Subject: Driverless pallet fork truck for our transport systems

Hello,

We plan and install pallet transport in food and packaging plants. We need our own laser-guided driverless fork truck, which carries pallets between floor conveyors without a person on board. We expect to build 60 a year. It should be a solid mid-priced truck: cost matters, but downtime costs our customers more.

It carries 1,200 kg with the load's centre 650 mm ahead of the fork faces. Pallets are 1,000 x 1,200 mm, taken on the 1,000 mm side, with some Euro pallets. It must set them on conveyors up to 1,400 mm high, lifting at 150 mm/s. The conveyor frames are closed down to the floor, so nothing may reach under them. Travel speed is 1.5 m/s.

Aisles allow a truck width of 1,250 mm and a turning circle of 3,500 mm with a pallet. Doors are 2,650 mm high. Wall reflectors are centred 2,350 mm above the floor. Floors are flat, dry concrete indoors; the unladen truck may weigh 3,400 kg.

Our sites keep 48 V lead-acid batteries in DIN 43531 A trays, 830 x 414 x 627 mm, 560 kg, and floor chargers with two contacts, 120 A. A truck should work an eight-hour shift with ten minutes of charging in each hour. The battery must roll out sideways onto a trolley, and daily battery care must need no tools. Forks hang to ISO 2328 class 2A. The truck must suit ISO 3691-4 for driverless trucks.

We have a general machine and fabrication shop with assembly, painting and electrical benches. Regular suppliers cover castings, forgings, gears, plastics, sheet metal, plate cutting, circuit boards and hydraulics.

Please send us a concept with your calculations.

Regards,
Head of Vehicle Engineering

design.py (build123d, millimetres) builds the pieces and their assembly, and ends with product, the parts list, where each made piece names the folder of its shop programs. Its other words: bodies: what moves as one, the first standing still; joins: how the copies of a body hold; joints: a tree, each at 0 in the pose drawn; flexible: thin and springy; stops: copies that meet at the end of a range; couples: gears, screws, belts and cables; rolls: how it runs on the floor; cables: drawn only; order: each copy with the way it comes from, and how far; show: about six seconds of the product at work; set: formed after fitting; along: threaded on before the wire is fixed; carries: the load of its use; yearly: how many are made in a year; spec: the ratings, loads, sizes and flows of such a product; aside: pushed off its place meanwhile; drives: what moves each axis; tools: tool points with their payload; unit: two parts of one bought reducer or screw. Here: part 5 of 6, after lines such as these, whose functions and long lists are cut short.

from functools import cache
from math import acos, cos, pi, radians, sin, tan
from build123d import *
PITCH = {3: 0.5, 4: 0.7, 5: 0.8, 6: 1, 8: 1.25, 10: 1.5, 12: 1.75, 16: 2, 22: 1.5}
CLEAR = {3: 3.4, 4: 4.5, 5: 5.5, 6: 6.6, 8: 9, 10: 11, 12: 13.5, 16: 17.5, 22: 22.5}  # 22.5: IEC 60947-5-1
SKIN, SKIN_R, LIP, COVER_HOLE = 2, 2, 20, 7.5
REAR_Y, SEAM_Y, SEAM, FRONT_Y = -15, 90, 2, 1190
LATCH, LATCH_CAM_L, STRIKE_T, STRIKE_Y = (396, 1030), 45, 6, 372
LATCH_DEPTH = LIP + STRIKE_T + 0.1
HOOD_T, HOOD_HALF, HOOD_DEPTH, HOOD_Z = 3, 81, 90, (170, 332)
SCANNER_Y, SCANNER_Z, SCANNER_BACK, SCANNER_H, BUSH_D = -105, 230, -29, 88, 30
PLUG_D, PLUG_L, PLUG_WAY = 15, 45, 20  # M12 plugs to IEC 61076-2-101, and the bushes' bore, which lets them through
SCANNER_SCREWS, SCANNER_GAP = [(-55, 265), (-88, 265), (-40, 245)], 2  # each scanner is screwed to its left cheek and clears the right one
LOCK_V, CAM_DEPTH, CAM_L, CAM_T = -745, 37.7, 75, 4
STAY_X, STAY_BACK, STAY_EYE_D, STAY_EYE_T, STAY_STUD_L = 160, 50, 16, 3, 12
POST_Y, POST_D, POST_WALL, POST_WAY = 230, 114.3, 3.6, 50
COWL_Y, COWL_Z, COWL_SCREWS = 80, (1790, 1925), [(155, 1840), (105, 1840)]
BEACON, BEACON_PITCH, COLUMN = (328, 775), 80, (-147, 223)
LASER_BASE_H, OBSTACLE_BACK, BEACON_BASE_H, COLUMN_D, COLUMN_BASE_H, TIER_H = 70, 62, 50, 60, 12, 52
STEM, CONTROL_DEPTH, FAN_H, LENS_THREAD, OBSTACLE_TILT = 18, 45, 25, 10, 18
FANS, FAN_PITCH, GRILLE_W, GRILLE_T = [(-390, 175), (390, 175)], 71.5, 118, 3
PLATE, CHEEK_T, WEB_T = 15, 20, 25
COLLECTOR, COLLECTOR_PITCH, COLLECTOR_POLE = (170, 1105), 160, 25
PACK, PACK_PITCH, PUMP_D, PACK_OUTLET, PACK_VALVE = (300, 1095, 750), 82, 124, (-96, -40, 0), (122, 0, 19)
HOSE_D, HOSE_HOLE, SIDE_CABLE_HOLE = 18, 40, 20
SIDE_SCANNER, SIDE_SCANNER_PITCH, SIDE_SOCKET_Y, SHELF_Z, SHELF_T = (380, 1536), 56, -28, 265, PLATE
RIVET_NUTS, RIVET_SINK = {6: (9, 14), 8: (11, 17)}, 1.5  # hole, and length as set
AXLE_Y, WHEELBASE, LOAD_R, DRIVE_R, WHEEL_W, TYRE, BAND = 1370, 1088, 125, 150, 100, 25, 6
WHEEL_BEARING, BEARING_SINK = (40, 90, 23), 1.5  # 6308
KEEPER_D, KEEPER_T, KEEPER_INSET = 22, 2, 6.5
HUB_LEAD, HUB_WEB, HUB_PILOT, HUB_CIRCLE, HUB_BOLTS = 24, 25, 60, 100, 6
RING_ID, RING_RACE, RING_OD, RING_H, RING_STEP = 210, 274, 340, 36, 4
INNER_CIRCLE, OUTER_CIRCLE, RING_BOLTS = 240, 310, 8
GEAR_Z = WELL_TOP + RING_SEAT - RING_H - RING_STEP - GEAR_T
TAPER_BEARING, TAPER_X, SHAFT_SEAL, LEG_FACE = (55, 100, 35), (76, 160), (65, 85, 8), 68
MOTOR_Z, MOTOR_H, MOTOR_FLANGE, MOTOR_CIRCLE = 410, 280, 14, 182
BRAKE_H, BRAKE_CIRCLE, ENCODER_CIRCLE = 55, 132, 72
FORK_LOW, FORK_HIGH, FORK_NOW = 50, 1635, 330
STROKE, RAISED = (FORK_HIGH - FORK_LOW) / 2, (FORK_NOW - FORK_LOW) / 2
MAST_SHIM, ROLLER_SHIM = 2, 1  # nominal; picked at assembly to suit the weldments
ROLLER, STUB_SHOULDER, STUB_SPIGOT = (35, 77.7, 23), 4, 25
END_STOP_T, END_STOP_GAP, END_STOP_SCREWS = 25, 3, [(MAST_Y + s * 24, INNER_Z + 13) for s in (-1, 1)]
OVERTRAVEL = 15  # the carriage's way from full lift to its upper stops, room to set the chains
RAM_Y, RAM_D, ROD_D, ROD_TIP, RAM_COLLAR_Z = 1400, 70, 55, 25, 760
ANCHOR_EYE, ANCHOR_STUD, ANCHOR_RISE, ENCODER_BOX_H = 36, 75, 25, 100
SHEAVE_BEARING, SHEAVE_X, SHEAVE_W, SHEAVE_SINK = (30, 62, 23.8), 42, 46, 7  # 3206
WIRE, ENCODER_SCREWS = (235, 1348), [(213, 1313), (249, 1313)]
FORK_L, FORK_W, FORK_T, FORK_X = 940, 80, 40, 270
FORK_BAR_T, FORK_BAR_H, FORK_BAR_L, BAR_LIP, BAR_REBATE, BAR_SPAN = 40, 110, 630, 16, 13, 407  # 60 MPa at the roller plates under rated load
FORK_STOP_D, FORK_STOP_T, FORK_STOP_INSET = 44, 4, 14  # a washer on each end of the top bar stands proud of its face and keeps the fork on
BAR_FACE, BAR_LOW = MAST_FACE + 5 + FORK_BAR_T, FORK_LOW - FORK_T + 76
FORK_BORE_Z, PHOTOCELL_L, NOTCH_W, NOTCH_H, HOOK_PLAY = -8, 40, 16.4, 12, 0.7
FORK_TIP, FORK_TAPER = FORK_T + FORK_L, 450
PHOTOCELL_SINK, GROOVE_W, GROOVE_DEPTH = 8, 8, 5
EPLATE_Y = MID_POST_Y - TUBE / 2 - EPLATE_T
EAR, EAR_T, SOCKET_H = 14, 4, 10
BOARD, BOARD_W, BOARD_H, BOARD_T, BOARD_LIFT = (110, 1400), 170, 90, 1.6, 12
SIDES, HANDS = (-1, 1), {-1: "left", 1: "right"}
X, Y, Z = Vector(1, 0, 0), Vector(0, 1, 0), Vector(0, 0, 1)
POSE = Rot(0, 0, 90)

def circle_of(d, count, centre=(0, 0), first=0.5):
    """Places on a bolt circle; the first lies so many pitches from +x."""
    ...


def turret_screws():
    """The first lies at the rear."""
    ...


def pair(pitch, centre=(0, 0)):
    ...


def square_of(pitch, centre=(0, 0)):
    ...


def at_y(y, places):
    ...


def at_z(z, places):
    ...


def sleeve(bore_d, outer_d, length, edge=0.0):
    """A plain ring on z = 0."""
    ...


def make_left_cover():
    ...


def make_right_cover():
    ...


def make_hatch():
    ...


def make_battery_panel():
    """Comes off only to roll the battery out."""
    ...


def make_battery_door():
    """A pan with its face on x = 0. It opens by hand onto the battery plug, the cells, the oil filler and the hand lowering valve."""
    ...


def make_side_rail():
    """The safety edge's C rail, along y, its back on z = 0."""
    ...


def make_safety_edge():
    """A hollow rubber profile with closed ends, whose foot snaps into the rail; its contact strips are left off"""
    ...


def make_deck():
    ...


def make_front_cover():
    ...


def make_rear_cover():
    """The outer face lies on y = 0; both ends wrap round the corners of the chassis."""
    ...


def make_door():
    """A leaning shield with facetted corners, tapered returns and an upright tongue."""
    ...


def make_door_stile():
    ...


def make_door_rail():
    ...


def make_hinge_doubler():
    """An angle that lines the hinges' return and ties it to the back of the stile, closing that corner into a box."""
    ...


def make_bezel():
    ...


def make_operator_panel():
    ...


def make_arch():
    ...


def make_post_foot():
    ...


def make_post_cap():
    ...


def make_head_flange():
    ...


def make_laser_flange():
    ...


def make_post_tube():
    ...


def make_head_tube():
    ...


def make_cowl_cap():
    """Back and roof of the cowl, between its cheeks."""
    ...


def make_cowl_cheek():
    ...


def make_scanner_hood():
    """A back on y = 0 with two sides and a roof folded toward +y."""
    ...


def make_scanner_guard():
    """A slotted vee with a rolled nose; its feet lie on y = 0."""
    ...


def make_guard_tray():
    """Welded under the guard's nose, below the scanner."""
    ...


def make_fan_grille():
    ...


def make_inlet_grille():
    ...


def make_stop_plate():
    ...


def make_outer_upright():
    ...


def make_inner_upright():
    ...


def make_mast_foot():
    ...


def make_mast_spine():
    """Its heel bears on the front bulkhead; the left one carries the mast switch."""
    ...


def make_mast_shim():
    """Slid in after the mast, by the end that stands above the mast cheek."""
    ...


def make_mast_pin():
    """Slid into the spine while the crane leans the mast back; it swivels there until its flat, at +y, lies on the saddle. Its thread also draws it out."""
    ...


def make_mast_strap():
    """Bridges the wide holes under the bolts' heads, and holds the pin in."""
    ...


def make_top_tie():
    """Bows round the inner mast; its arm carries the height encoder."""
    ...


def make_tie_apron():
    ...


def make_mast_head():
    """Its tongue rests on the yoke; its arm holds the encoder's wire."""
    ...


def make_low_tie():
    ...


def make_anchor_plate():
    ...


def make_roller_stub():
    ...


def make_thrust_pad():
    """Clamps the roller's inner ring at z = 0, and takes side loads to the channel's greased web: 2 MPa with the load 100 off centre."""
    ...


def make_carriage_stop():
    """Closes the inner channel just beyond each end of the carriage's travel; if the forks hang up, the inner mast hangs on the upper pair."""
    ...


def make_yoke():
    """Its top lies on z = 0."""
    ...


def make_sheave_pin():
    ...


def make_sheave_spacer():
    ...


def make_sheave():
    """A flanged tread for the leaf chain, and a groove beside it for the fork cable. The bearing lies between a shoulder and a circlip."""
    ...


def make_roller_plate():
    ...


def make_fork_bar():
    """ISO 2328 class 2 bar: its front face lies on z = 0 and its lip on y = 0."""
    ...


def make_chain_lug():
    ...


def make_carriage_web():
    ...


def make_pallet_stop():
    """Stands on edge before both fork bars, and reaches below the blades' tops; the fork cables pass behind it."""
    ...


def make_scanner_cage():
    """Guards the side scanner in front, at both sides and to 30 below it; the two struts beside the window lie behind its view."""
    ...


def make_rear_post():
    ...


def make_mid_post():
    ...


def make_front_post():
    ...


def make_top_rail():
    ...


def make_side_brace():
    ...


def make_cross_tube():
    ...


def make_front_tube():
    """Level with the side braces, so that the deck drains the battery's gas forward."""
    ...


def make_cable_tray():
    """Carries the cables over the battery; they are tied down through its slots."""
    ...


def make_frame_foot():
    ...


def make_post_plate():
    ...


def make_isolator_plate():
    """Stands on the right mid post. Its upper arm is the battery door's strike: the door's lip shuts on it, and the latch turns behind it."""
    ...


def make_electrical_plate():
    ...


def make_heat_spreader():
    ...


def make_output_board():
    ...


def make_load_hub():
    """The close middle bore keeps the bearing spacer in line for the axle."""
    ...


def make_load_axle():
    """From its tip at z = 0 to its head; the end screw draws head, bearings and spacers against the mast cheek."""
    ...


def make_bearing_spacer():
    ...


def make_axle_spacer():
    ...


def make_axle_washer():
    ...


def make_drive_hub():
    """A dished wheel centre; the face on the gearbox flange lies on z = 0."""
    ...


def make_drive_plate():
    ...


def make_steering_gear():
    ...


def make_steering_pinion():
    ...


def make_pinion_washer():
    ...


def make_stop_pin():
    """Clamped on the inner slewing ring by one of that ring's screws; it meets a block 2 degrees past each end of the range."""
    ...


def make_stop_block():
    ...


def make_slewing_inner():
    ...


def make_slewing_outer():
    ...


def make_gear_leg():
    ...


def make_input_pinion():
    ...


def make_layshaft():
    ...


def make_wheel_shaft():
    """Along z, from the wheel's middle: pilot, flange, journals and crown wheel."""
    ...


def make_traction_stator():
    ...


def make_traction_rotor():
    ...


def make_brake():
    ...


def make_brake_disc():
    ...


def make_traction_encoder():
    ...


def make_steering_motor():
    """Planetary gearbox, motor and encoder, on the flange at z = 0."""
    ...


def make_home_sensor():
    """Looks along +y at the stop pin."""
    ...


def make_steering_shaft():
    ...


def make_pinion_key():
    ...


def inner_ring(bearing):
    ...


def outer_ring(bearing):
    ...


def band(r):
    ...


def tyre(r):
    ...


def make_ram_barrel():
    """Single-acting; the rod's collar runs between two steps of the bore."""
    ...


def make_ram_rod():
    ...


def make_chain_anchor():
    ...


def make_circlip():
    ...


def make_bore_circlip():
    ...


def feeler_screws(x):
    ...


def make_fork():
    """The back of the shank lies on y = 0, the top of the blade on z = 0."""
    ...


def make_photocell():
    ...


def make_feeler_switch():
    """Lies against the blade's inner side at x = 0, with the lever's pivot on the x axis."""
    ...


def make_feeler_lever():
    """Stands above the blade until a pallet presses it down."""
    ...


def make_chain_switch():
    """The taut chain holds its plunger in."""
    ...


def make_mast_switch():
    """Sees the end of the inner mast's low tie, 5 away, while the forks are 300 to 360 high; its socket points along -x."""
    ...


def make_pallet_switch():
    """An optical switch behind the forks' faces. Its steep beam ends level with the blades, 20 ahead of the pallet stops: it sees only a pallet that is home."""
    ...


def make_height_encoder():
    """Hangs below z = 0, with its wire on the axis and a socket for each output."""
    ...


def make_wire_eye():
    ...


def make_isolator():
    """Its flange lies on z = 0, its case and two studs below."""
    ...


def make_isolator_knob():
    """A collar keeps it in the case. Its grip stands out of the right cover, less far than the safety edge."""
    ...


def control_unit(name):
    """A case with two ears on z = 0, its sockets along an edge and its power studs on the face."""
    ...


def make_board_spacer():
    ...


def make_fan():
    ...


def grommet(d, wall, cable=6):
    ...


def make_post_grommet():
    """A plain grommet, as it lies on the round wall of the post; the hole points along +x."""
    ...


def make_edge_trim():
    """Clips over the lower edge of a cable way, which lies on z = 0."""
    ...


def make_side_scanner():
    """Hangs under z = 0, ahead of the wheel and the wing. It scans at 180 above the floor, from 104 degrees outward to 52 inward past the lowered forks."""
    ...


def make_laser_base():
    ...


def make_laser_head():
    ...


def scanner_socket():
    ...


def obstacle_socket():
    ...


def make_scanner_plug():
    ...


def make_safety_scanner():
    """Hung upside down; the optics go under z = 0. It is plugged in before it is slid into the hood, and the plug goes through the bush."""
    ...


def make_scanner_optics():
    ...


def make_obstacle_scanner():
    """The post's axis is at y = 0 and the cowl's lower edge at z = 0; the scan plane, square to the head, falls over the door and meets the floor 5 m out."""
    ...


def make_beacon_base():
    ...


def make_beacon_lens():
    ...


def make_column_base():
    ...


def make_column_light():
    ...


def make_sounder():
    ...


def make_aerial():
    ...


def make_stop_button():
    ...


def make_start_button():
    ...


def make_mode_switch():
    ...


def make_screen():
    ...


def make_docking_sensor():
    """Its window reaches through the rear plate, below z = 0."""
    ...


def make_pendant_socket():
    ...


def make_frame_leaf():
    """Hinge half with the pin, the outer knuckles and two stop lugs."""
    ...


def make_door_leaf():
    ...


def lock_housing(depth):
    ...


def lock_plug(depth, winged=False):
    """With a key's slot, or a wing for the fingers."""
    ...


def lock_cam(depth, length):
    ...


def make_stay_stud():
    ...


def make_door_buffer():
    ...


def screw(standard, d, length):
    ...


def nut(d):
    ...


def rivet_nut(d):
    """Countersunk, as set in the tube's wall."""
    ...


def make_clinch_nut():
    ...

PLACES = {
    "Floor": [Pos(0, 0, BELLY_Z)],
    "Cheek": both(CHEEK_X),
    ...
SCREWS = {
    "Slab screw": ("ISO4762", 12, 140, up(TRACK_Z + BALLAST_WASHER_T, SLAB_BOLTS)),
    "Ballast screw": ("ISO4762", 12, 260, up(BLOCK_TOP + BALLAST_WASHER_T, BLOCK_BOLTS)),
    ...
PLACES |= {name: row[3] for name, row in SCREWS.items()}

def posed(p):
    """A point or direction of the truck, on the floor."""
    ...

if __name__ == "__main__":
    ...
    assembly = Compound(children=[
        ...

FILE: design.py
        *[POSE * at * make_load_hub() for at in PLACES["Load hub"]],  # Load hub
        *[POSE * at * band(LOAD_R) for at in PLACES["Load band"]],  # Load band
        *[POSE * at * tyre(LOAD_R) for at in PLACES["Load tyre"]],  # Load tyre
        *[POSE * at * sleeve(CLEAR[6], KEEPER_D, KEEPER_T) for at in PLACES["Load keeper"]],  # Load keeper
        *[POSE * at * inner_ring(WHEEL_BEARING) for at in PLACES["Wheel bearing inner"]],  # Wheel bearing inner
        *[POSE * at * outer_ring(WHEEL_BEARING) for at in PLACES["Wheel bearing outer"]],  # Wheel bearing outer
        *[POSE * at * make_bearing_spacer() for at in PLACES["Bearing spacer"]],  # Bearing spacer
        *[POSE * at * make_axle_spacer() for at in PLACES["Axle spacer"]],  # Axle spacer
        *[POSE * at * make_load_axle() for at in PLACES["Load axle"]],  # Load axle
        *[POSE * at * make_axle_washer() for at in PLACES["Axle washer"]],  # Axle washer
        POSE * PLACES["Drive plate"][0] * make_drive_plate(),  # Drive plate-1
        POSE * PLACES["Slewing outer"][0] * make_slewing_outer(),  # Slewing outer-1
        POSE * PLACES["Slewing inner"][0] * make_slewing_inner(),  # Slewing inner-1
        POSE * PLACES["Steering gear"][0] * make_steering_gear(),  # Steering gear-1
        POSE * PLACES["Gear leg"][0] * make_gear_leg(),  # Gear leg-1
        POSE * PLACES["Input pinion"][0] * make_input_pinion(),  # Input pinion-1
        POSE * PLACES["Layshaft"][0] * make_layshaft(),  # Layshaft-1
        POSE * PLACES["Wheel shaft"][0] * make_wheel_shaft(),  # Wheel shaft-1
        *[POSE * at * sleeve(*TAPER_BEARING, 0.6) for at in PLACES["Taper bearing"]],  # Taper bearing
        POSE * PLACES["Shaft seal"][0] * sleeve(*SHAFT_SEAL),  # Shaft seal-1
        POSE * PLACES["Drive hub"][0] * make_drive_hub(),  # Drive hub-1
        POSE * PLACES["Drive band"][0] * band(DRIVE_R),  # Drive band-1
        POSE * PLACES["Drive tyre"][0] * tyre(DRIVE_R),  # Drive tyre-1
        *[POSE * at * sleeve(CLEAR[6], KEEPER_D, KEEPER_T) for at in PLACES["Drive keeper"]],  # Drive keeper
        POSE * PLACES["Traction stator"][0] * make_traction_stator(),  # Traction stator-1
        POSE * PLACES["Traction rotor"][0] * make_traction_rotor(),  # Traction rotor-1
        POSE * PLACES["Brake"][0] * make_brake(),  # Brake-1
        POSE * PLACES["Brake disc"][0] * make_brake_disc(),  # Brake disc-1
        POSE * PLACES["Traction encoder"][0] * make_traction_encoder(),  # Traction encoder-1
        POSE * PLACES["Steering motor"][0] * make_steering_motor(),  # Steering motor-1
        POSE * PLACES["Steering shaft"][0] * make_steering_shaft(),  # Steering shaft-1
        POSE * PLACES["Pinion key"][0] * make_pinion_key(),  # Pinion key-1
        POSE * PLACES["Steering pinion"][0] * make_steering_pinion(),  # Steering pinion-1
        POSE * PLACES["Pinion washer"][0] * make_pinion_washer(),  # Pinion washer-1
        POSE * PLACES["Stop pin"][0] * make_stop_pin(),  # Stop pin-1
        *[POSE * at * make_stop_block() for at in PLACES["Stop block"]],  # Stop block
        POSE * PLACES["Home sensor"][0] * make_home_sensor(),  # Home sensor-1
        POSE * PLACES["Mast foot"][0] * make_mast_foot(),  # Mast foot-1
        *[POSE * at * make_outer_upright() for at in PLACES["Outer upright"]],  # Outer upright
        *[POSE * at * make_mast_spine() for at in PLACES["Mast spine"]],  # Mast spine
        *[POSE * at * make_mast_shim() for at in PLACES["Mast shim"]],  # Mast shim
        *[POSE * at * make_mast_pin() for at in PLACES["Mast pin"]],  # Mast pin
        *[POSE * at * make_mast_strap() for at in PLACES["Mast strap"]],  # Mast strap
        POSE * PLACES["Top tie"][0] * make_top_tie(),  # Top tie-1
        POSE * PLACES["Tie apron"][0] * make_tie_apron(),  # Tie apron-1
        POSE * PLACES["Anchor plate"][0] * make_anchor_plate(),  # Anchor plate-1
        POSE * PLACES["Ram barrel"][0] * make_ram_barrel(),  # Ram barrel-1
        POSE * PLACES["Ram rod"][0] * make_ram_rod(),  # Ram rod-1
        *[POSE * at * make_inner_upright() for at in PLACES["Inner upright"]],  # Inner upright
        POSE * PLACES["Mast head"][0] * make_mast_head(),  # Mast head-1
        POSE * PLACES["Low tie"][0] * make_low_tie(),  # Low tie-1
        *[POSE * at * make_roller_stub() for at in PLACES["Roller stub"]],  # Roller stub
        *[POSE * at * sleeve(36, 45, ROLLER_SHIM) for at in PLACES["Roller shim"]],  # Roller shim
        *[POSE * at * inner_ring(ROLLER) for at in PLACES["Roller inner"]],  # Roller inner
        *[POSE * at * outer_ring(ROLLER) for at in PLACES["Roller outer"]],  # Roller outer
        *[POSE * at * make_thrust_pad() for at in PLACES["Thrust pad"]],  # Thrust pad
        *[POSE * at * make_carriage_stop() for at in PLACES["Carriage stop"]],  # Carriage stop
        POSE * PLACES["Yoke"][0] * make_yoke(),  # Yoke-1
        POSE * PLACES["Sheave pin"][0] * make_sheave_pin(),  # Sheave pin-1
        *[POSE * at * make_sheave_spacer() for at in PLACES["Sheave spacer"]],  # Sheave spacer
        *[POSE * at * make_sheave() for at in PLACES["Sheave"]],  # Sheave
        *[POSE * at * inner_ring(SHEAVE_BEARING) for at in PLACES["Sheave bearing inner"]],  # Sheave bearing inner
        *[POSE * at * outer_ring(SHEAVE_BEARING) for at in PLACES["Sheave bearing outer"]],  # Sheave bearing outer
        *[POSE * at * make_circlip() for at in PLACES["Circlip"]],  # Circlip
        *[POSE * at * make_bore_circlip() for at in PLACES["Bore circlip"]],  # Bore circlip
        *[POSE * at * make_chain_anchor() for at in PLACES["Chain anchor"]],  # Chain anchor
        *[POSE * at * nut(16) for at in PLACES["Anchor lock nut"]],  # Anchor lock nut
        *[POSE * at * nut(16) for at in PLACES["Anchor nut"]],  # Anchor nut
        *[POSE * at * make_chain_switch() for at in PLACES["Chain switch"]],  # Chain switch
        POSE * PLACES["Mast switch"][0] * make_mast_switch(),  # Mast switch-1
        POSE * PLACES["Height encoder"][0] * make_height_encoder(),  # Height encoder-1
        POSE * PLACES["Wire eye"][0] * make_wire_eye(),  # Wire eye-1
        *[POSE * at * make_roller_plate() for at in PLACES["Roller plate"]],  # Roller plate
        *[POSE * at * make_fork_bar() for at in PLACES["Fork bar"]],  # Fork bar
        POSE * PLACES["Chain lug"][0] * make_chain_lug(),  # Chain lug-1
        POSE * PLACES["Carriage web"][0] * make_carriage_web(),  # Carriage web-1
        *[POSE * at * make_pallet_stop() for at in PLACES["Pallet stop"]],  # Pallet stop
        POSE * PLACES["Pallet switch"][0] * make_pallet_switch(),  # Pallet switch-1
        *[POSE * at * make_fork() for at in PLACES["Fork"]],  # Fork
        *[POSE * at * sleeve(CLEAR[12], FORK_STOP_D, FORK_STOP_T) for at in PLACES["Fork stop"]],  # Fork stop
        POSE * PLACES["Feeler switch"][0] * make_feeler_switch(),  # Feeler switch-1
        POSE * PLACES["Feeler lever"][0] * make_feeler_lever(),  # Feeler lever-1
        *[POSE * at * make_photocell() for at in PLACES["Photocell"]],  # Photocell
        *[POSE * at * make_frame_foot() for at in PLACES["Frame foot"]],  # Frame foot
        *[POSE * at * make_rear_post() for at in PLACES["Rear post"]],  # Rear post
        *[POSE * at * make_mid_post() for at in PLACES["Mid post"]],  # Mid post
        *[POSE * at * make_front_post() for at in PLACES["Front post"]],  # Front post
        *[POSE * at * make_top_rail() for at in PLACES["Top rail"]],  # Top rail
        *[POSE * at * make_side_brace() for at in PLACES["Side brace"]],  # Side brace
        *[POSE * at * make_cross_tube() for at in PLACES["Cross tube"]],  # Cross tube
        POSE * PLACES["Front tube"][0] * make_front_tube(),  # Front tube-1
        POSE * PLACES["Post plate"][0] * make_post_plate(),  # Post plate-1
        POSE * PLACES["Isolator plate"][0] * make_isolator_plate(),  # Isolator plate-1
        POSE * PLACES["Isolator"][0] * make_isolator(),  # Isolator-1
        POSE * PLACES["Isolator knob"][0] * make_isolator_knob(),  # Isolator knob-1
        *[POSE * at * rivet_nut(6) for at in PLACES["Rivet nut"]],  # Rivet nut
        *[POSE * at * rivet_nut(8) for at in PLACES["Arch nut"]],  # Arch nut
        POSE * PLACES["Cable tray"][0] * make_cable_tray(),  # Cable tray-1
        POSE * PLACES["Electrical plate"][0] * make_electrical_plate(),  # Electrical plate-1
        *[POSE * at * make_edge_trim() for at in PLACES["Edge trim"]],  # Edge trim
        POSE * PLACES["Heat spreader"][0] * make_heat_spreader(),  # Heat spreader-1
        *[POSE * at * control_unit("Motor drive") for at in PLACES["Motor drive"]],  # Motor drive
        POSE * PLACES["Steering drive"][0] * control_unit("Steering drive"),  # Steering drive-1
        *[POSE * at * control_unit("Contactor") for at in PLACES["Contactor"]],  # Contactor
        POSE * PLACES["Main fuse"][0] * control_unit("Main fuse"),  # Main fuse-1
        POSE * PLACES["Key relay"][0] * control_unit("Key relay"),  # Key relay-1
        POSE * PLACES["Battery plug"][0] * control_unit("Battery plug"),  # Battery plug-1
        POSE * PLACES["Vehicle controller"][0] * control_unit("Vehicle controller"),  # Vehicle controller-1
        POSE * PLACES["Safety controller"][0] * control_unit("Safety controller"),  # Safety controller-1
        POSE * PLACES["Radio"][0] * control_unit("Radio"),  # Radio-1
        POSE * PLACES["Converter"][0] * control_unit("Converter"),  # Converter-1
        *[POSE * at * make_board_spacer() for at in PLACES["Board spacer"]],  # Board spacer
        POSE * PLACES["Output board"][0] * make_output_board(),  # Output board-1
        POSE * PLACES["Left cover"][0] * make_left_cover(),  # Left cover-1
        POSE * PLACES["Right cover"][0] * make_right_cover(),  # Right cover-1
        *[POSE * at * make_clinch_nut() for at in PLACES["Clinch nut"]],  # Clinch nut
        POSE * PLACES["Hatch"][0] * make_hatch(),  # Hatch-1
        POSE * PLACES["Battery panel"][0] * make_battery_panel(),  # Battery panel-1
        POSE * PLACES["Battery door"][0] * make_battery_door(),  # Battery door-1
        POSE * PLACES["Latch housing"][0] * lock_housing(LATCH_DEPTH),  # Latch housing-1
        POSE * PLACES["Latch wing"][0] * lock_plug(LATCH_DEPTH, winged=True),  # Latch wing-1
        POSE * PLACES["Latch cam"][0] * lock_cam(LATCH_DEPTH, LATCH_CAM_L),  # Latch cam-1
        POSE * PLACES["Latch nut"][0] * nut(22),  # Latch nut-1
        *[POSE * at * make_side_rail() for at in PLACES["Side rail"]],  # Side rail
        *[POSE * at * make_safety_edge() for at in PLACES["Safety edge"]],  # Safety edge
        *[POSE * at * make_stop_plate() for at in PLACES["Stop plate"]],  # Stop plate
        *[POSE * at * sleeve(CLEAR[22], 60, 1) for at in PLACES["Stop collar"]],  # Stop collar
        *[POSE * at * make_stop_button() for at in PLACES["Stop button"]],  # Stop button
        *[POSE * at * nut(22) for at in PLACES["Stop nut"]],  # Stop nut
        *[POSE * at * make_side_scanner() for at in PLACES["Side scanner"]],  # Side scanner
        *[POSE * at * make_scanner_cage() for at in PLACES["Scanner cage"]],  # Scanner cage
        POSE * PLACES["Front cover"][0] * make_front_cover(),  # Front cover-1
        *[POSE * at * grommet(16, SKIN) for at in PLACES["Grommet"]],  # Grommet
        *[POSE * at * grommet(SIDE_CABLE_HOLE, PLATE) for at in PLACES["Bulkhead grommet"]],  # Bulkhead grommet
        POSE * PLACES["Hose grommet"][0] * grommet(HOSE_HOLE, PLATE, HOSE_D),  # Hose grommet-1
        POSE * PLACES["Rear cover"][0] * make_rear_cover(),  # Rear cover-1
        POSE * PLACES["Inlet grille"][0] * make_inlet_grille(),  # Inlet grille-1
        POSE * PLACES["Docking sensor"][0] * make_docking_sensor(),  # Docking sensor-1
        POSE * PLACES["Pendant socket"][0] * make_pendant_socket(),  # Pendant socket-1
        POSE * PLACES["Scanner hood"][0] * make_scanner_hood(),  # Scanner hood-1
        POSE * PLACES["Cable bush"][0] * grommet(BUSH_D, PLATE + SKIN + HOOD_T, PLUG_WAY - 1),  # Cable bush-1
        POSE * PLACES["Safety scanner"][0] * make_safety_scanner(),  # Safety scanner-1
        POSE * PLACES["Scanner optics"][0] * make_scanner_optics(),  # Scanner optics-1
        POSE * PLACES["Scanner guard"][0] * make_scanner_guard(),  # Scanner guard-1
        POSE * PLACES["Guard tray"][0] * make_guard_tray(),  # Guard tray-1
        POSE * PLACES["Deck"][0] * make_deck(),  # Deck-1
        *[POSE * at * make_fan_grille() for at in PLACES["Fan grille"]],  # Fan grille
        *[POSE * at * make_fan() for at in PLACES["Fan"]],  # Fan
        POSE * PLACES["Beacon base"][0] * make_beacon_base(),  # Beacon base-1
        POSE * PLACES["Beacon lens"][0] * make_beacon_lens(),  # Beacon lens-1
        POSE * PLACES["Column base"][0] * make_column_base(),  # Column base-1
        POSE * PLACES["Red light"][0] * make_column_light(),  # Red light-1
        POSE * PLACES["Green light"][0] * make_column_light(),  # Green light-1
        POSE * PLACES["Amber light"][0] * make_column_light(),  # Amber light-1
        POSE * PLACES["Sounder"][0] * make_sounder(),  # Sounder-1
        POSE * PLACES["Column nut"][0] * nut(22),  # Column nut-1
        *[POSE * at * make_aerial() for at in PLACES["Aerial"]],  # Aerial
        *[POSE * at * nut(12) for at in PLACES["Aerial nut"]],  # Aerial nut
        POSE * PLACES["Post foot"][0] * make_post_foot(),  # Post foot-1
        POSE * PLACES["Post tube"][0] * make_post_tube(),  # Post tube-1
        POSE * PLACES["Post cap"][0] * make_post_cap(),  # Post cap-1
        POSE * PLACES["Cowl cap"][0] * make_cowl_cap(),  # Cowl cap-1
        *[POSE * at * make_cowl_cheek() for at in PLACES["Cowl cheek"]],  # Cowl cheek
        POSE * PLACES["Obstacle scanner"][0] * make_obstacle_scanner(),  # Obstacle scanner-1
        *[POSE * at * make_scanner_plug() for at in PLACES["Scanner plug"]],  # Scanner plug
        POSE * PLACES["Post grommet"][0] * make_post_grommet(),  # Post grommet-1
        POSE * PLACES["Arch"][0] * make_arch(),  # Arch-1
        POSE * PLACES["Head flange"][0] * make_head_flange(),  # Head flange-1
        POSE * PLACES["Head tube"][0] * make_head_tube(),  # Head tube-1
        POSE * PLACES["Laser flange"][0] * make_laser_flange(),  # Laser flange-1
        POSE * PLACES["Laser base"][0] * make_laser_base(),  # Laser base-1
        POSE * PLACES["Laser head"][0] * make_laser_head(),  # Laser head-1
        POSE * PLACES["Door"][0] * make_door(),  # Door-1
        *[POSE * at * make_door_stile() for at in PLACES["Door stile"]],  # Door stile
        *[POSE * at * make_door_rail() for at in PLACES["Door rail"]],  # Door rail
        POSE * PLACES["Hinge doubler"][0] * make_hinge_doubler(),  # Hinge doubler-1
        POSE * PLACES["Operator panel"][0] * make_operator_panel(),  # Operator panel-1
        POSE * PLACES["Bezel"][0] * make_bezel(),  # Bezel-1
        POSE * PLACES["Screen"][0] * make_screen(),  # Screen-1
        *[POSE * at * nut(4) for at in PLACES["Screen nut"]],  # Screen nut
        POSE * PLACES["Start button"][0] * make_start_button(),  # Start button-1
        POSE * PLACES["Mode switch"][0] * make_mode_switch(),  # Mode switch-1
        POSE * PLACES["Lock housing"][0] * lock_housing(CAM_DEPTH),  # Lock housing-1
        POSE * PLACES["Lock plug"][0] * lock_plug(CAM_DEPTH),  # Lock plug-1
        POSE * PLACES["Lock cam"][0] * lock_cam(CAM_DEPTH, CAM_L),  # Lock cam-1
        *[POSE * at * nut(22) for at in PLACES["Panel nut"]],  # Panel nut
        POSE * PLACES["Door buffer"][0] * make_door_buffer(),  # Door buffer-1
        *[POSE * at * sleeve(CLEAR[6], STAY_EYE_D, STAY_EYE_T) for at in PLACES["Stay eye"]],  # Stay eye
        POSE * PLACES["Stay stud"][0] * make_stay_stud(),  # Stay stud-1
        POSE * PLACES["Stay nut"][0] * nut(6),  # Stay nut-1
        *[POSE * at * make_frame_leaf() for at in PLACES["Frame leaf"]],  # Frame leaf
        *[POSE * at * make_door_leaf() for at in PLACES["Door leaf"]],  # Door leaf
        *[POSE * at * nut(6) for at in PLACES["Hinge nut"]],  # Hinge nut
        *[POSE * at * nut(6) for at in PLACES["Bay hinge nut"]],  # Bay hinge nut
        *[POSE * at * screw(*SCREWS["Slab screw"][:3]) for at in PLACES["Slab screw"]],  # Slab screw
        *[POSE * at * screw(*SCREWS["Ballast screw"][:3]) for at in PLACES["Ballast screw"]],  # Ballast screw
        *[POSE * at * screw(*SCREWS["Track screw"][:3]) for at in PLACES["Track screw"]],  # Track screw
        *[POSE * at * screw(*SCREWS["Bar screw"][:3]) for at in PLACES["Bar screw"]],  # Bar screw
        *[POSE * at * screw(*SCREWS["Guide screw"][:3]) for at in PLACES["Guide screw"]],  # Guide screw
        *[POSE * at * screw(*SCREWS["Collector screw"][:3]) for at in PLACES["Collector screw"]],  # Collector screw
        *[POSE * at * screw(*SCREWS["Pack screw"][:3]) for at in PLACES["Pack screw"]],  # Pack screw
        *[POSE * at * screw(*SCREWS["Axle screw"][:3]) for at in PLACES["Axle screw"]],  # Axle screw
        *[POSE * at * screw(*SCREWS["Turret screw"][:3]) for at in PLACES["Turret screw"]],  # Turret screw
        POSE * PLACES["Stop pin screw"][0] * screw(*SCREWS["Stop pin screw"][:3]),  # Stop pin screw-1
        *[POSE * at * screw(*SCREWS["Ring screw"][:3]) for at in PLACES["Ring screw"]],  # Ring screw
        *[POSE * at * screw(*SCREWS["Wheel screw"][:3]) for at in PLACES["Wheel screw"]],  # Wheel screw
        *[POSE * at * screw(*SCREWS["Load keeper screw"][:3]) for at in PLACES["Load keeper screw"]],  # Load keeper screw
        *[POSE * at * screw(*SCREWS["Drive keeper screw"][:3]) for at in PLACES["Drive keeper screw"]],  # Drive keeper screw
        *[POSE * at * screw(*SCREWS["Motor screw"][:3]) for at in PLACES["Motor screw"]],  # Motor screw
        *[POSE * at * screw(*SCREWS["Brake screw"][:3]) for at in PLACES["Brake screw"]],  # Brake screw
        *[POSE * at * screw(*SCREWS["Encoder screw"][:3]) for at in PLACES["Encoder screw"]],  # Encoder screw
        *[POSE * at * screw(*SCREWS["Steering screw"][:3]) for at in PLACES["Steering screw"]],  # Steering screw
        POSE * PLACES["Pinion screw"][0] * screw(*SCREWS["Pinion screw"][:3]),  # Pinion screw-1
        *[POSE * at * screw(*SCREWS["Block screw"][:3]) for at in PLACES["Block screw"]],  # Block screw
        *[POSE * at * screw(*SCREWS["Home screw"][:3]) for at in PLACES["Home screw"]],  # Home screw
        *[POSE * at * screw(*SCREWS["Drive plate screw"][:3]) for at in PLACES["Drive plate screw"]],  # Drive plate screw
        POSE * PLACES["Ram screw"][0] * screw(*SCREWS["Ram screw"][:3]),  # Ram screw-1
        *[POSE * at * screw(*SCREWS["Yoke screw"][:3]) for at in PLACES["Yoke screw"]],  # Yoke screw
        POSE * PLACES["Rod set screw"][0] * screw(*SCREWS["Rod set screw"][:3]),  # Rod set screw-1
        *[POSE * at * screw(*SCREWS["Anchor screw"][:3]) for at in PLACES["Anchor screw"]],  # Anchor screw
        *[POSE * at * screw(*SCREWS["Height screw"][:3]) for at in PLACES["Height screw"]],  # Height screw
        *[POSE * at * screw(*SCREWS["Mast bolt"][:3]) for at in PLACES["Mast bolt"]],  # Mast bolt
        *[POSE * at * screw(*SCREWS["Mast pin screw"][:3]) for at in PLACES["Mast pin screw"]],  # Mast pin screw
        *[POSE * at * screw(*SCREWS["Pad screw"][:3]) for at in PLACES["Pad screw"]],  # Pad screw
        *[POSE * at * screw(*SCREWS["End stop screw"][:3]) for at in PLACES["End stop screw"]],  # End stop screw
        *[POSE * at * screw(*SCREWS["Chain switch screw"][:3]) for at in PLACES["Chain switch screw"]],  # Chain switch screw

        *[POSE * at * screw(*SCREWS["Mast switch screw"][:3]) for at in PLACES["Mast switch screw"]],  # Mast switch screw
        *[POSE * at * screw(*SCREWS["Feeler screw"][:3]) for at in PLACES["Feeler screw"]],  # Feeler screw
        *[POSE * at * screw(*SCREWS["Fork stop screw"][:3]) for at in PLACES["Fork stop screw"]],  # Fork stop screw
        *[POSE * at * screw(*SCREWS["Switch screw"][:3]) for at in PLACES["Switch screw"]],  # Switch screw
        *[POSE * at * screw(*SCREWS["Fork screw"][:3]) for at in PLACES["Fork screw"]],  # Fork screw
        *[POSE * at * screw(*SCREWS["Foot screw"][:3]) for at in PLACES["Foot screw"]],  # Foot screw
        *[POSE * at * screw(*SCREWS["Spreader screw"][:3]) for at in PLACES["Spreader screw"]],  # Spreader screw
        *[POSE * at * screw(*SCREWS["Inverter screw"][:3]) for at in PLACES["Inverter screw"]],  # Inverter screw
        *[POSE * at * screw(*SCREWS["Unit screw"][:3]) for at in PLACES["Unit screw"]],  # Unit screw
        *[POSE * at * screw(*SCREWS["Board screw"][:3]) for at in PLACES["Board screw"]],  # Board screw
        *[POSE * at * screw(*SCREWS["Plate screw"][:3]) for at in PLACES["Plate screw"]],  # Plate screw
        *[POSE * at * screw(*SCREWS["Side scanner screw"][:3]) for at in PLACES["Side scanner screw"]],  # Side scanner screw
        *[POSE * at * screw(*SCREWS["Cage screw"][:3]) for at in PLACES["Cage screw"]],  # Cage screw
        *[POSE * at * screw(*SCREWS["Stop plate screw"][:3]) for at in PLACES["Stop plate screw"]],  # Stop plate screw
        *[POSE * at * screw(*SCREWS["Cover screw"][:3]) for at in PLACES["Cover screw"]],  # Cover screw
        *[POSE * at * screw(*SCREWS["Hatch screw"][:3]) for at in PLACES["Hatch screw"]],  # Hatch screw
        *[POSE * at * screw(*SCREWS["Short hatch screw"][:3]) for at in PLACES["Short hatch screw"]],  # Short hatch screw
        *[POSE * at * screw(*SCREWS["Tray screw"][:3]) for at in PLACES["Tray screw"]],  # Tray screw
        POSE * PLACES["Stay screw"][0] * screw(*SCREWS["Stay screw"][:3]),  # Stay screw-1
        *[POSE * at * screw(*SCREWS["Rail screw"][:3]) for at in PLACES["Rail screw"]],  # Rail screw
        *[POSE * at * screw(*SCREWS["Front screw"][:3]) for at in PLACES["Front screw"]],  # Front screw
        *[POSE * at * screw(*SCREWS["Rear screw"][:3]) for at in PLACES["Rear screw"]],  # Rear screw
        *[POSE * at * screw(*SCREWS["Inlet screw"][:3]) for at in PLACES["Inlet screw"]],  # Inlet screw
        *[POSE * at * screw(*SCREWS["Docking screw"][:3]) for at in PLACES["Docking screw"]],  # Docking screw
        *[POSE * at * screw(*SCREWS["Pendant screw"][:3]) for at in PLACES["Pendant screw"]],  # Pendant screw
        *[POSE * at * screw(*SCREWS["Hood screw"][:3]) for at in PLACES["Hood screw"]],  # Hood screw
        *[POSE * at * screw(*SCREWS["Scanner screw"][:3]) for at in PLACES["Scanner screw"]],  # Scanner screw
        *[POSE * at * screw(*SCREWS["Guard screw"][:3]) for at in PLACES["Guard screw"]],  # Guard screw
        *[POSE * at * screw(*SCREWS["Fan screw"][:3]) for at in PLACES["Fan screw"]],  # Fan screw
        *[POSE * at * screw(*SCREWS["Beacon screw"][:3]) for at in PLACES["Beacon screw"]],  # Beacon screw
        *[POSE * at * screw(*SCREWS["Deck screw"][:3]) for at in PLACES["Deck screw"]],  # Deck screw
        *[POSE * at * screw(*SCREWS["Post screw"][:3]) for at in PLACES["Post screw"]],  # Post screw
        *[POSE * at * screw(*SCREWS["Cowl screw"][:3]) for at in PLACES["Cowl screw"]],  # Cowl screw
        *[POSE * at * screw(*SCREWS["Arch screw"][:3]) for at in PLACES["Arch screw"]],  # Arch screw
        *[POSE * at * screw(*SCREWS["Crown screw"][:3]) for at in PLACES["Crown screw"]],  # Crown screw
        *[POSE * at * screw(*SCREWS["Laser screw"][:3]) for at in PLACES["Laser screw"]],  # Laser screw
        *[POSE * at * screw(*SCREWS["Bezel screw"][:3]) for at in PLACES["Bezel screw"]],  # Bezel screw
        POSE * PLACES["Cam screw"][0] * screw(*SCREWS["Cam screw"][:3]),  # Cam screw-1
        POSE * PLACES["Buffer screw"][0] * screw(*SCREWS["Buffer screw"][:3]),  # Buffer screw-1
        *[POSE * at * screw(*SCREWS["Door leaf screw"][:3]) for at in PLACES["Door leaf screw"]],  # Door leaf screw
        *[POSE * at * screw(*SCREWS["Frame leaf screw"][:3]) for at in PLACES["Frame leaf screw"]],  # Frame leaf screw
        *[POSE * at * screw(*SCREWS["Bay leaf screw"][:3]) for at in PLACES["Bay leaf screw"]],  # Bay leaf screw
        POSE * PLACES["Latch screw"][0] * screw(*SCREWS["Latch screw"][:3]),  # Latch screw-1
        *[POSE * at * screw(*SCREWS["Isolator screw"][:3]) for at in PLACES["Isolator screw"]],  # Isolator screw
    ])

WHITE, BLUE, BLACK, GREY = "#f0f0ec paint", "#1c2f80 paint", "#1b1b1d paint", "#55585c paint"
ZINC, STEEL, DARK = "zinc steel", "steel", "#1e1e22 plastic"
S235, S355, DC01, C45, CRMO = "mild steel S235", "structural steel S355", "steel DC01", "steel C45", "alloy steel 42CrMo4"
CHASSIS = ["Floor", "Front bulkhead", "Mast cheek", "Mid bulkhead", "Well web", "Rear plate", "Cheek"]
FRAME = ["Frame foot", "Rear post", "Mid post", "Front post", "Top rail", "Side brace", "Cross tube", "Front tube", "Post plate", "Isolator plate"]
OUTER_MAST, INNER_MAST = ["Mast foot", "Outer upright", "Mast spine", "Top tie", "Tie apron"], ["Inner upright", "Mast head", "Low tie"]
CARRIER = ["Roller plate", "Fork bar", "Chain lug", "Carriage web", "Pallet stop"]
DOOR_FRAME = ["Door stile", "Door rail", "Hinge doubler"]
LEG = "helical and spiral bevel wheel gearbox 24:1, 600 N m, wheel load 2000 kg, oil filled"
TRACTION = "AC traction motor 48 V 3 kW, 2300 rpm"
STEERING = "DC motor 48 V 500 W with planetary gearbox 60:1 and two-channel absolute safety encoder"
LOAD_TYRE = "press-on polyurethane tyre 250 x 120 on a steel band of bore 200 H9, 2280 kg"
DRIVE_TYRE = "press-on polyurethane tyre 300 x 100 on a steel band of bore 250 H9, 2200 kg"
SLEWING = "sealed four-point slewing bearing 210 x 340 x 40"
BRAKE = "spring-applied brake 24 V 40 W, 16 N m"
LOAD_FEELER = "pallet feeler switch 24 V with a sprung lever"
RAM = f"hydraulic cylinder {ROD_D} mm, single-acting, 200 bar, with hose-burst valve"
LASER = "navigation laser scanner 24 V 12 W, motor-driven head"
SAFETY = "safety laser scanner 24 V 19 W, 5.5 m field"
TOWER = "signal tower 60 mm 24 V 6 W, three LED tiers and sounder"
FLASH = "LED beacon 120 mm 24 V 5 W"
HINGE, LOCK = "steel cabinet hinge 60 x 76 with 110 degree stop", "quarter-turn lock 22 mm with detent"
WING_LATCH = "quarter-turn latch 22 mm with wing knob and detent"
MAIN_SWITCH = "battery isolator switch 48 V 250 A, breaks 1000 A, quarter turn with detent, lockable"


def made(material, finish, *names):
    return {name: {"folder": name.lower().replace(" ", "_"), "material": material, "finish": finish} for name in names}


def bought(what, finish, grams, threads=(), material="steel"):
    return {"bought": what, "finish": finish, "material": material, "grams": grams, "threads": list(threads)}


def threads(d, length, places, way, male=False, pitch=None):
    return [{"male": male, "d": d, "pitch": pitch or PITCH[d], "from": Vector(p), "to": Vector(p) + way * length} for p in places]


def stem(d, length=STEM, pitch=None):
    return threads(d, length, [(0, 0, 0)], -Z, True, pitch)


def m12_socket(spot):
    return threads(12, SOCKET_H, [spot], Y, True, 1)


def copies(*names):
    """All copies of each piece; a name with its number stands for itself."""
    return [c for name in names for c in ([f"{name}-{k + 1}" for k in range(len(PLACES[name]))] if name in PLACES else [name])]


def place(copy):
    name, _, number = copy.rpartition("-")
    return PLACES[name][int(number) - 1]


def side(s, *names):
    """The copies on the left (-1) or right (1)."""
    return [c for c in copies(*names) if place(c).position.X * s > 0]


def join(how, first, *others):
    """Each copy of first to each of the others on its side of the truck."""
    return [[a, b, how] for a in copies(first) for b in copies(*others) if place(a).position.X * place(b).position.X > -1]


def paired(how, first, second):
    return [[a, b, how] for a, b in zip(first, second, strict=True)]


def put(way, travel, *names):
    """One step for each copy."""
    return [{"put": [c], "from": posed(way), "travel": travel} for c in copies(*names)]


def together(way, travel, *names):
    return [{"put": copies(*names), "from": posed(way), "travel": travel}]


def axial(travel, *names):
    """Copies come along their own z axis; those of a piece that point the same way share a step."""
    steps = {}
    for c in copies(*names):
        way = tuple(round(v, 6) + 0.0 for v in place(c).z_axis.direction)
        steps.setdefault((c.rpartition("-")[0], way), {"put": [], "from": posed(way), "travel": travel})["put"].append(c)
    return list(steps.values())


def screwed(*names):
    return [step for name in names for step in axial(SCREWS[name.split("-")[0]][2] + 5, name)]


def sideways(travel, *names):
    return [step for name in names for s in SIDES for step in put(X * s, travel, *side(s, name))]


def group(name, way, travel, *steps):
    return [{"group": name, "steps": [step for some in steps for step in some]}, {"put": ["@" + name], "from": posed(way), "travel": travel}]


def hinge(name, carrier, copy, axis, **more):
    return {"name": name, "type": "hinge", "on": carrier, "moves": name, "at": posed(place(copy).position), "axis": posed(axis), **more}


def load_wheel(s, name):
    """The wheel stands aside for the axle spacer; the axle then threads both."""
    inner, outer = side(s, "Wheel bearing inner"), side(s, "Wheel bearing outer")
    wheel = group(name, Y, 300, put(Z, 30, *side(s, "Load hub")), together(X * -s, 130, *side(s, "Load band", "Load tyre")),
                  axial(20, *side(s, "Load keeper", "Load keeper screw")),
                  together(X * -s, 30, inner[0], outer[0]), put(X * s, 110, *side(s, "Bearing spacer")), together(X * s, 30, inner[1], outer[1]))
    aside = {c: posed(X * (s * (BEARING_SINK + 0.5))) for step in wheel[0]["steps"] for c in step["put"]}
    return wheel + [step | {"aside": aside} for step in put(Y, 200, *side(s, "Axle spacer"))] + axial(300, *side(s, "Load axle"))


def rollers(numbers):
    pressed = [step for k in numbers for step in together(place(f"Roller inner-{k}").z_axis.direction, 30, f"Roller inner-{k}", f"Roller outer-{k}")]
    return axial(30, *[f"Roller shim-{k}" for k in numbers]) + pressed + axial(25, *[f"{name}-{k}" for name in ("Thrust pad", "Pad screw") for k in numbers])


MAST_STUBS, CARRIAGE_STUBS = range(1, 5), range(5, 9)
ON_STUB = ["Roller stub", "Roller shim", "Roller inner", "Thrust pad", "Pad screw"]
PLUG_SCREWS = [c for c in copies("Unit screw") if place(c).position.Y > EPLATE_Y]
LIFT_RANGE = [-RAISED, STROKE - RAISED]
CARRIAGE_RANGE = [LIFT_RANGE[0] - END_STOP_GAP, LIFT_RANGE[1] + OVERTRAVEL]
LOAD_CENTRE = Vector(0, BAR_FACE + FORK_T + 650, FORK_NOW)

product = {
    "name": "Laser-guided counterbalanced pallet forklift AGV",
    "yearly": 60,
    "pieces": {
        **made(S235, GREY, *CHASSIS, *FRAME, "Ballast slab", "Ballast block", "Battery bar", "Drive plate", "Stop block",
               "Scanner shelf", "Scanner cage", "Rear guide", "Front guide"),
        **made(S355, BLACK, *OUTER_MAST, *INNER_MAST, *CARRIER, "Anchor plate", "Roller stub", "Carriage stop", "Mast strap"),
        **made("phosphor bronze", "bronze", "Thrust pad"),
        **made(S355, GREY, "Load hub", "Drive hub"),
        **made(S235, ZINC, "Bearing spacer", "Axle spacer", "Sheave spacer", "Axle washer", "Pinion washer"),
        **made(C45, "blackened steel", "Yoke", "Stop pin", "Mast pin"),
        **made(CRMO, "blackened steel", "Load axle", "Sheave", "Sheave pin", "Steering gear", "Steering pinion"),
        **made(DC01, WHITE, "Left cover", "Right cover", "Hatch", "Battery panel", "Battery door", "Deck", "Front cover", "Rear cover", "Door",
               "Scanner hood", "Cowl cap", "Cowl cheek"),
        **made(S235, WHITE, *DOOR_FRAME, "Stop plate", "Post foot", "Post tube", "Post cap", "Head flange", "Head tube", "Laser flange"),
        **made(S235, BLUE, "Arch", "Scanner guard", "Guard tray"),
        **made(DC01, "#3a3a48 paint", "Fan grille", "Inlet grille"),
        **made(DC01, BLACK, "Operator panel"),
        **made("aluminium 5052-H32", WHITE, "Bezel"),
        **made("aluminium 5052-H32", "aluminium", "Heat spreader", "Electrical plate"),
        **made("galvanised steel DX51D", ZINC, "Cable tray", "Mast shim"),
        **made("FR4", "green", "Output board"),
        **{name: {"bought": f"{standard} M{d}x{length}"} for name, (standard, d, length, _) in SCREWS.items()},
        **{name: {"bought": "ISO4032 M16"} for name in ("Anchor nut", "Anchor lock nut")},
        **{name: bought("panel nut M22 x 1.5", ZINC, 11, threads(22, 6, [(0, 0, 0)], Z)) for name in ("Stop nut", "Column nut", "Panel nut", "Latch nut")},
        **{name: bought(f"countersunk blind rivet nut M{d}", ZINC, d - 2, threads(d, RIVET_NUTS[d][1], [(0, 0, 0)], -Z)) | {"set": True}
           for name, d in (("Rivet nut", 6), ("Arch nut", 8))},  # the first 6 of the thread are a plain bore
        **{name: bought("large washer DIN 440 6.6 x 22 x 2", ZINC, 5) for name in ("Load keeper", "Drive keeper")},
        "Fork stop": bought("large washer DIN 440 13.5 x 44 x 4", "blackened steel", 43),
        "Ballast washer": bought("heavy washer DIN 7349 13 x 30 x 6", ZINC, 27),
        "Roller shim": bought("shim ring DIN 988 36 x 45 x 1", STEEL, 4),
        "Side rail": bought("aluminium C rail 35 x 9 for a safety edge, cut and drilled to order", "#3a3a40 paint", 430, material="aluminium"),
        "Safety edge": bought("pressure-sensitive safety edge 35 wide, ISO 13856-2, with 8k2 end resistor", "#3a3a40 plastic", 540, material="rubber EPDM"),
        "Chain switch": bought("slack-chain switch 24 V with plunger, two break contacts", "#c8201c plastic", 160, material="PA6-GF30"),
        "Mast switch": bought("inductive safety sensor 24 V 0.5 W, PL d, two outputs, 8 mm assured range", "#e0b418 plastic", 90, material="PBT-GF30"),
        "Feeler switch": bought(LOAD_FEELER, "#4c4c54 paint", 180),
        "Feeler lever": bought(LOAD_FEELER, "#4c4c54 paint", 390),
        "Stay stud": {"bought": "STUD M6x12"},
        "Stay nut": {"bought": "ISO4032 M6"},
        "Stay eye": bought("swaged eye for 3 mm wire rope", ZINC, 4),
        "Edge trim": bought("clip-on edge trim for 8 mm plate", "black rubber", 50, material="rubber EPDM"),
        "Bulkhead grommet": bought("cable grommet for a 20 mm hole in a 15 mm wall", "black rubber", 7, material="rubber EPDM"),
        "Hose grommet": bought("hose grommet for a 40 mm hole in a 15 mm wall", "black rubber", 25, material="rubber NBR"),
        "Aerial nut": {"bought": "ISO4035 M12x1"},  # with this pitch it is sold as ISO 8675
        **{name: {"bought": "ISO4032 M6"} for name in ("Hinge nut", "Bay hinge nut")},
        "Screen nut": {"bought": "ISO4032 M4"},
        "Clinch nut": {"bought": "CLINCH M6"},
        "Circlip": bought("circlip DIN 471 30 x 1.5", "blackened steel", 4, material="spring steel") | {"flexible": True},
        "Bore circlip": bought("circlip DIN 472 62 x 2", "blackened steel", 11, material="spring steel") | {"flexible": True},
        "Pinion key": bought("parallel key DIN 6885 A 8 x 7 x 22", STEEL, 9),
        "Board spacer": bought("hexagon spacer M3 x 12, male and female", "brass", 2, stem(3, 6) + threads(3, 8, [(0, 0, BOARD_LIFT)], -Z), "brass"),
        "Grommet": bought("cable grommet for a 16 mm hole", "black rubber", 2, material="rubber EPDM"),
        "Cable bush": bought("open cable grommet for a 30 mm hole in a 20 mm wall", "black rubber", 14, material="rubber EPDM"),
        "Post grommet": bought("open cable grommet for a 25 mm hole", "black rubber", 3, material="rubber EPDM"),
        "Scanner plug": bought("keyed M12 cable plug, moulded on its lead", DARK, 15, threads(12, SOCKET_H - 1, [(0, 0, 1)], Z, pitch=1), "brass"),
        "Battery": bought("lead-acid traction battery 48 V 315 Ah, DIN 43531 A, with central water filling", "#27323c paint", 560000),
        "Roller track": bought("flanged battery roller track 940 x 65 with flared ends, 400 kg", ZINC, 7500),
        "Battery buffer": bought("rubber buffer 40 x 63 with M8 stud", "black rubber", 110, stem(8, 16), "rubber NR"),
        "Collector": bought("floor charging collector 48 V 160 A, two poles", DARK, 1100, threads(8, 18, at_z(0, pair(COLLECTOR_PITCH)), -Z), "PA6-GF30 V0"),
        "Power pack": bought("hydraulic power pack 48 V 3 kW, 11 L/min, 160 bar, with check, relief, hand and proportional lowering valves", "#30343a paint", 24000,
                             threads(10, 20, at_y(FRONT_Y - PLATE - PACK[1], pair(PACK_PITCH)), -Y)),
        "Load band": bought(LOAD_TYRE, STEEL, 3660),
        "Load tyre": bought(LOAD_TYRE, "#a8642a plastic", 2050, material="TPU"),
        "Drive band": bought(DRIVE_TYRE, STEEL, 3800),
        "Drive tyre": bought(DRIVE_TYRE, "#a8642a plastic", 2100, material="TPU"),
        "Wheel bearing inner": bought("ball bearing 6308-2RS 40 x 90 x 23", STEEL, 210),
        "Wheel bearing outer": bought("ball bearing 6308-2RS 40 x 90 x 23", STEEL, 430),
        "Sheave bearing inner": bought("double-row ball bearing 3206-2RS 30 x 62 x 23.8", STEEL, 90),
        "Sheave bearing outer": bought("double-row ball bearing 3206-2RS 30 x 62 x 23.8", STEEL, 200),
        "Roller inner": bought("mast guide roller bearing 35 x 77.7 x 23", STEEL, 140),
        "Roller outer": bought("mast guide roller bearing 35 x 77.7 x 23", STEEL, 450),
        "Slewing inner": bought(SLEWING, STEEL, 6500),
        "Slewing outer": bought(SLEWING, STEEL, 8300, threads(10, RING_H, at_z(RING_H, circle_of(OUTER_CIRCLE, RING_BOLTS)), -Z)),
        "Gear leg": bought(LEG, "#2b4f6e paint", 32000, threads(10, 23, at_z(GEAR_Z, turret_screws()), -Z)
                           + threads(8, 20, at_z(MOTOR_Z, circle_of(MOTOR_CIRCLE, 4)), -Z), "cast iron"),
        "Input pinion": bought(LEG, STEEL, 600),
        "Layshaft": bought(LEG, STEEL, 4200),
        "Wheel shaft": bought(LEG, STEEL, 7800, threads(12, 16, at_z(WHEEL_W / 2, circle_of(HUB_CIRCLE, HUB_BOLTS)), Z)),
        "Taper bearing": bought(LEG, STEEL, 1170),
        "Shaft seal": bought(LEG, "black rubber", 35, material="rubber NBR"),
        "Traction stator": bought(TRACTION, "aluminium", 19000, threads(6, 14, at_z(MOTOR_H, circle_of(BRAKE_CIRCLE, 3)), -Z)),
        "Traction rotor": bought(TRACTION, STEEL, 9500),
        "Brake": bought(BRAKE, ZINC, 4600, threads(4, 12, at_z(BRAKE_H, pair(ENCODER_CIRCLE)), -Z)),
        "Brake disc": bought(BRAKE, "blackened steel", 350),
        "Traction encoder": bought("hollow-shaft safety encoder 58 mm 24 V 1 W, 1024 lines, two separate outputs", DARK, 280, material="aluminium"),
        "Steering motor": bought(STEERING, "#b83a1e paint", 7200),
        "Steering shaft": bought(STEERING, STEEL, 650, threads(8, 20, [(0, 0, 1)], Z)),
        "Home sensor": bought("inductive sensor 24 V 0.3 W, block type, 8 mm range", "#e07818 plastic", 70, material="PBT-GF30"),
        "Ram barrel": bought(RAM, BLACK, 15200, threads(12, 20, [(0, 0, 0)], Z)),
        "Ram rod": bought(RAM, "chrome", 19400),
        "Chain anchor": bought("leaf chain anchor bolt M16 for BL 544", "blackened steel", 260, stem(16, ANCHOR_STUD)),
        "Fork": bought("forged fork ISO 2328 2A, 80 x 40, with side grooves and a pocket for a tip sensor", "#4c4c54 paint", 34000,
                       threads(16, 25, [(0, -BAR_LIP / 2 - 0.5, BAR_LOW - FORK_LOW + BAR_SPAN + 25)], -Z)
                       + threads(8, PHOTOCELL_L + 3, [(0, FORK_TIP - PHOTOCELL_SINK, FORK_BORE_Z)], -Y, pitch=1)
                       + threads(5, 12, feeler_screws(FORK_W / 2), -X), CRMO),
        "Photocell": bought("diffuse photocell M8 24 V 0.4 W", STEEL, 12, stem(8, PHOTOCELL_L, 1)),
        "Pallet switch": bought("optical pallet switch 24 V 1 W, background suppression at 210 mm, with three sensor sockets", "#e0b418 plastic", 220, material="PA6-GF30"),
        "Height encoder": bought("draw-wire safety encoder 1250 mm 24 V 1 W, two separate outputs", DARK, 650,
                                 threads(5, 14, [(x - WIRE[0], y - WIRE[1], 0) for x, y in ENCODER_SCREWS], -Z), "aluminium"),
        "Wire eye": bought("draw-wire end fitting M6", STEEL, 10, threads(6, 14, [(0, 0, 0)], Z, True)),
        "Motor drive": bought("AC motor inverter 48 V, 250 A peak, CAN, safe torque off, precharge from its key input", DARK, 2700, material="aluminium"),
        "Steering drive": bought("DC servo drive 48 V, 40 A peak, CAN, safe torque off, precharge from its key input", DARK, 1100, material="aluminium"),
        "Contactor": bought("sealed DC contactor 48 V 250 A with mirror contact, coil 24 V 10 W", DARK, 750, material="PA6-GF30 V0"),
        "Main fuse": bought("covered fuse holder 80 V with a 160 A main fuse and a 10 A control fuse", "#8c2018 plastic", 250, material="PA6-GF30 V0"),
        "Key relay": bought("battery guard relay 48 V 20 A with key input, cuts out under 42 V", DARK, 220, material="PA6-GF30 V0"),
        "Battery plug": bought("battery connector DIN 43589 160 A, mated pair", "#2450a8 plastic", 520, material="PA6-GF30 V0"),
        "Isolator": bought(MAIN_SWITCH, DARK, 420, material="PA6-GF30 V0"),
        "Isolator knob": bought(MAIN_SWITCH, "#c8201c plastic", 50, material="PA6-GF30 V0"),
        "Vehicle controller": bought("vehicle controller 24 V 15 W, CAN and Ethernet", "aluminium", 1900, material="aluminium"),
        "Safety controller": bought("two-channel safety controller 24 V 8 W, with encoder and 8k2 edge inputs", "#e8c010 plastic", 800, material="PC V0"),
        "Radio": bought("WLAN client 24 V 5 W", "#48606c plastic", 400, material="aluminium"),
        "Converter": bought("DC converter 48 V to 24 V 300 W, with input fuse", "aluminium", 900, material="aluminium"),
        "Fan": bought("fan 80 x 25 24 V 2 W, with speed signal", DARK, 80, threads(4, FAN_H, at_z(0, square_of(FAN_PITCH)), -Z), "aluminium"),
        "Side scanner": bought("compact safety laser scanner 24 V 4 W, 3 m field", "#f0cc10 paint", 700,
                               threads(5, 12, at_z(0, pair(SIDE_SCANNER_PITCH)), -Z), "aluminium"),
        "Safety scanner": bought(SAFETY, "#f0cc10 paint", 2700, threads(
            5, 12, [(HOOD_T - HOOD_HALF, y - SCANNER_Y, z - SCANNER_Z) for y, z in SCANNER_SCREWS], X) + m12_socket(scanner_socket()), "aluminium"),
        "Scanner optics": bought(SAFETY, DARK, 600, material="PC"),
        "Obstacle scanner": bought("obstacle laser scanner 24 V 8 W, tilted head", DARK, 1600, threads(
            5, 12, [(-POST_D / 2, y - POST_Y, z - COWL_Z[0]) for y, z in COWL_SCREWS], X) + m12_socket(obstacle_socket()), "aluminium"),
        "Laser base": bought(LASER, "#1c2850 paint", 1300, material="aluminium"),
        "Laser head": bought(LASER, "#1c2850 plastic", 450, material="ABS"),
        "Docking sensor": bought("infrared docking sensor 24 V 2 W", DARK, 160, material="PC"),
        "Pendant socket": bought("panel socket for the hand controller, 12 poles", GREY, 70, material="aluminium"),
        "Beacon base": bought(FLASH, "#1a2460 plastic", 260, threads(5, 14, at_z(0, pair(BEACON_PITCH)), Z)
                              + threads(114, LENS_THREAD, [(0, 0, BEACON_BASE_H)], Z, True, 2), "PC"),
        "Beacon lens": bought(FLASH, "#4a8cf0 plastic", 180, threads(114, LENS_THREAD + 4, [(0, 0, 0)], Z, pitch=2), "PC"),
        "Column base": bought(TOWER, DARK, 50, stem(22), "PC"),
        "Red light": bought(TOWER, "#9c2030 plastic", 70, material="PC"),
        "Green light": bought(TOWER, "#38d890 plastic", 70, material="PC"),
        "Amber light": bought(TOWER, "#b86c20 plastic", 70, material="PC"),
        "Sounder": bought(TOWER, DARK, 90, material="PC"),
        "Aerial": bought("WLAN whip aerial, M12 stud", "#77787a plastic", 35, stem(12, pitch=1), "brass"),
        "Stop button": bought("emergency stop button 22 mm, two break contacts, twist to reset", "#c8201c plastic", 55, stem(22), "PA6"),
        "Stop collar": bought("emergency stop backing disc 60 mm", "#f0cc10 plastic", 3, material="PVC"),
        "Start button": bought("lit push button 22 mm 24 V", "#30c860 plastic", 30, stem(22), "PA6"),
        "Mode switch": bought("key switch 22 mm 60 V, three positions: off, automatic, hand", "#606468 plastic", 40, stem(22), "PA6"),
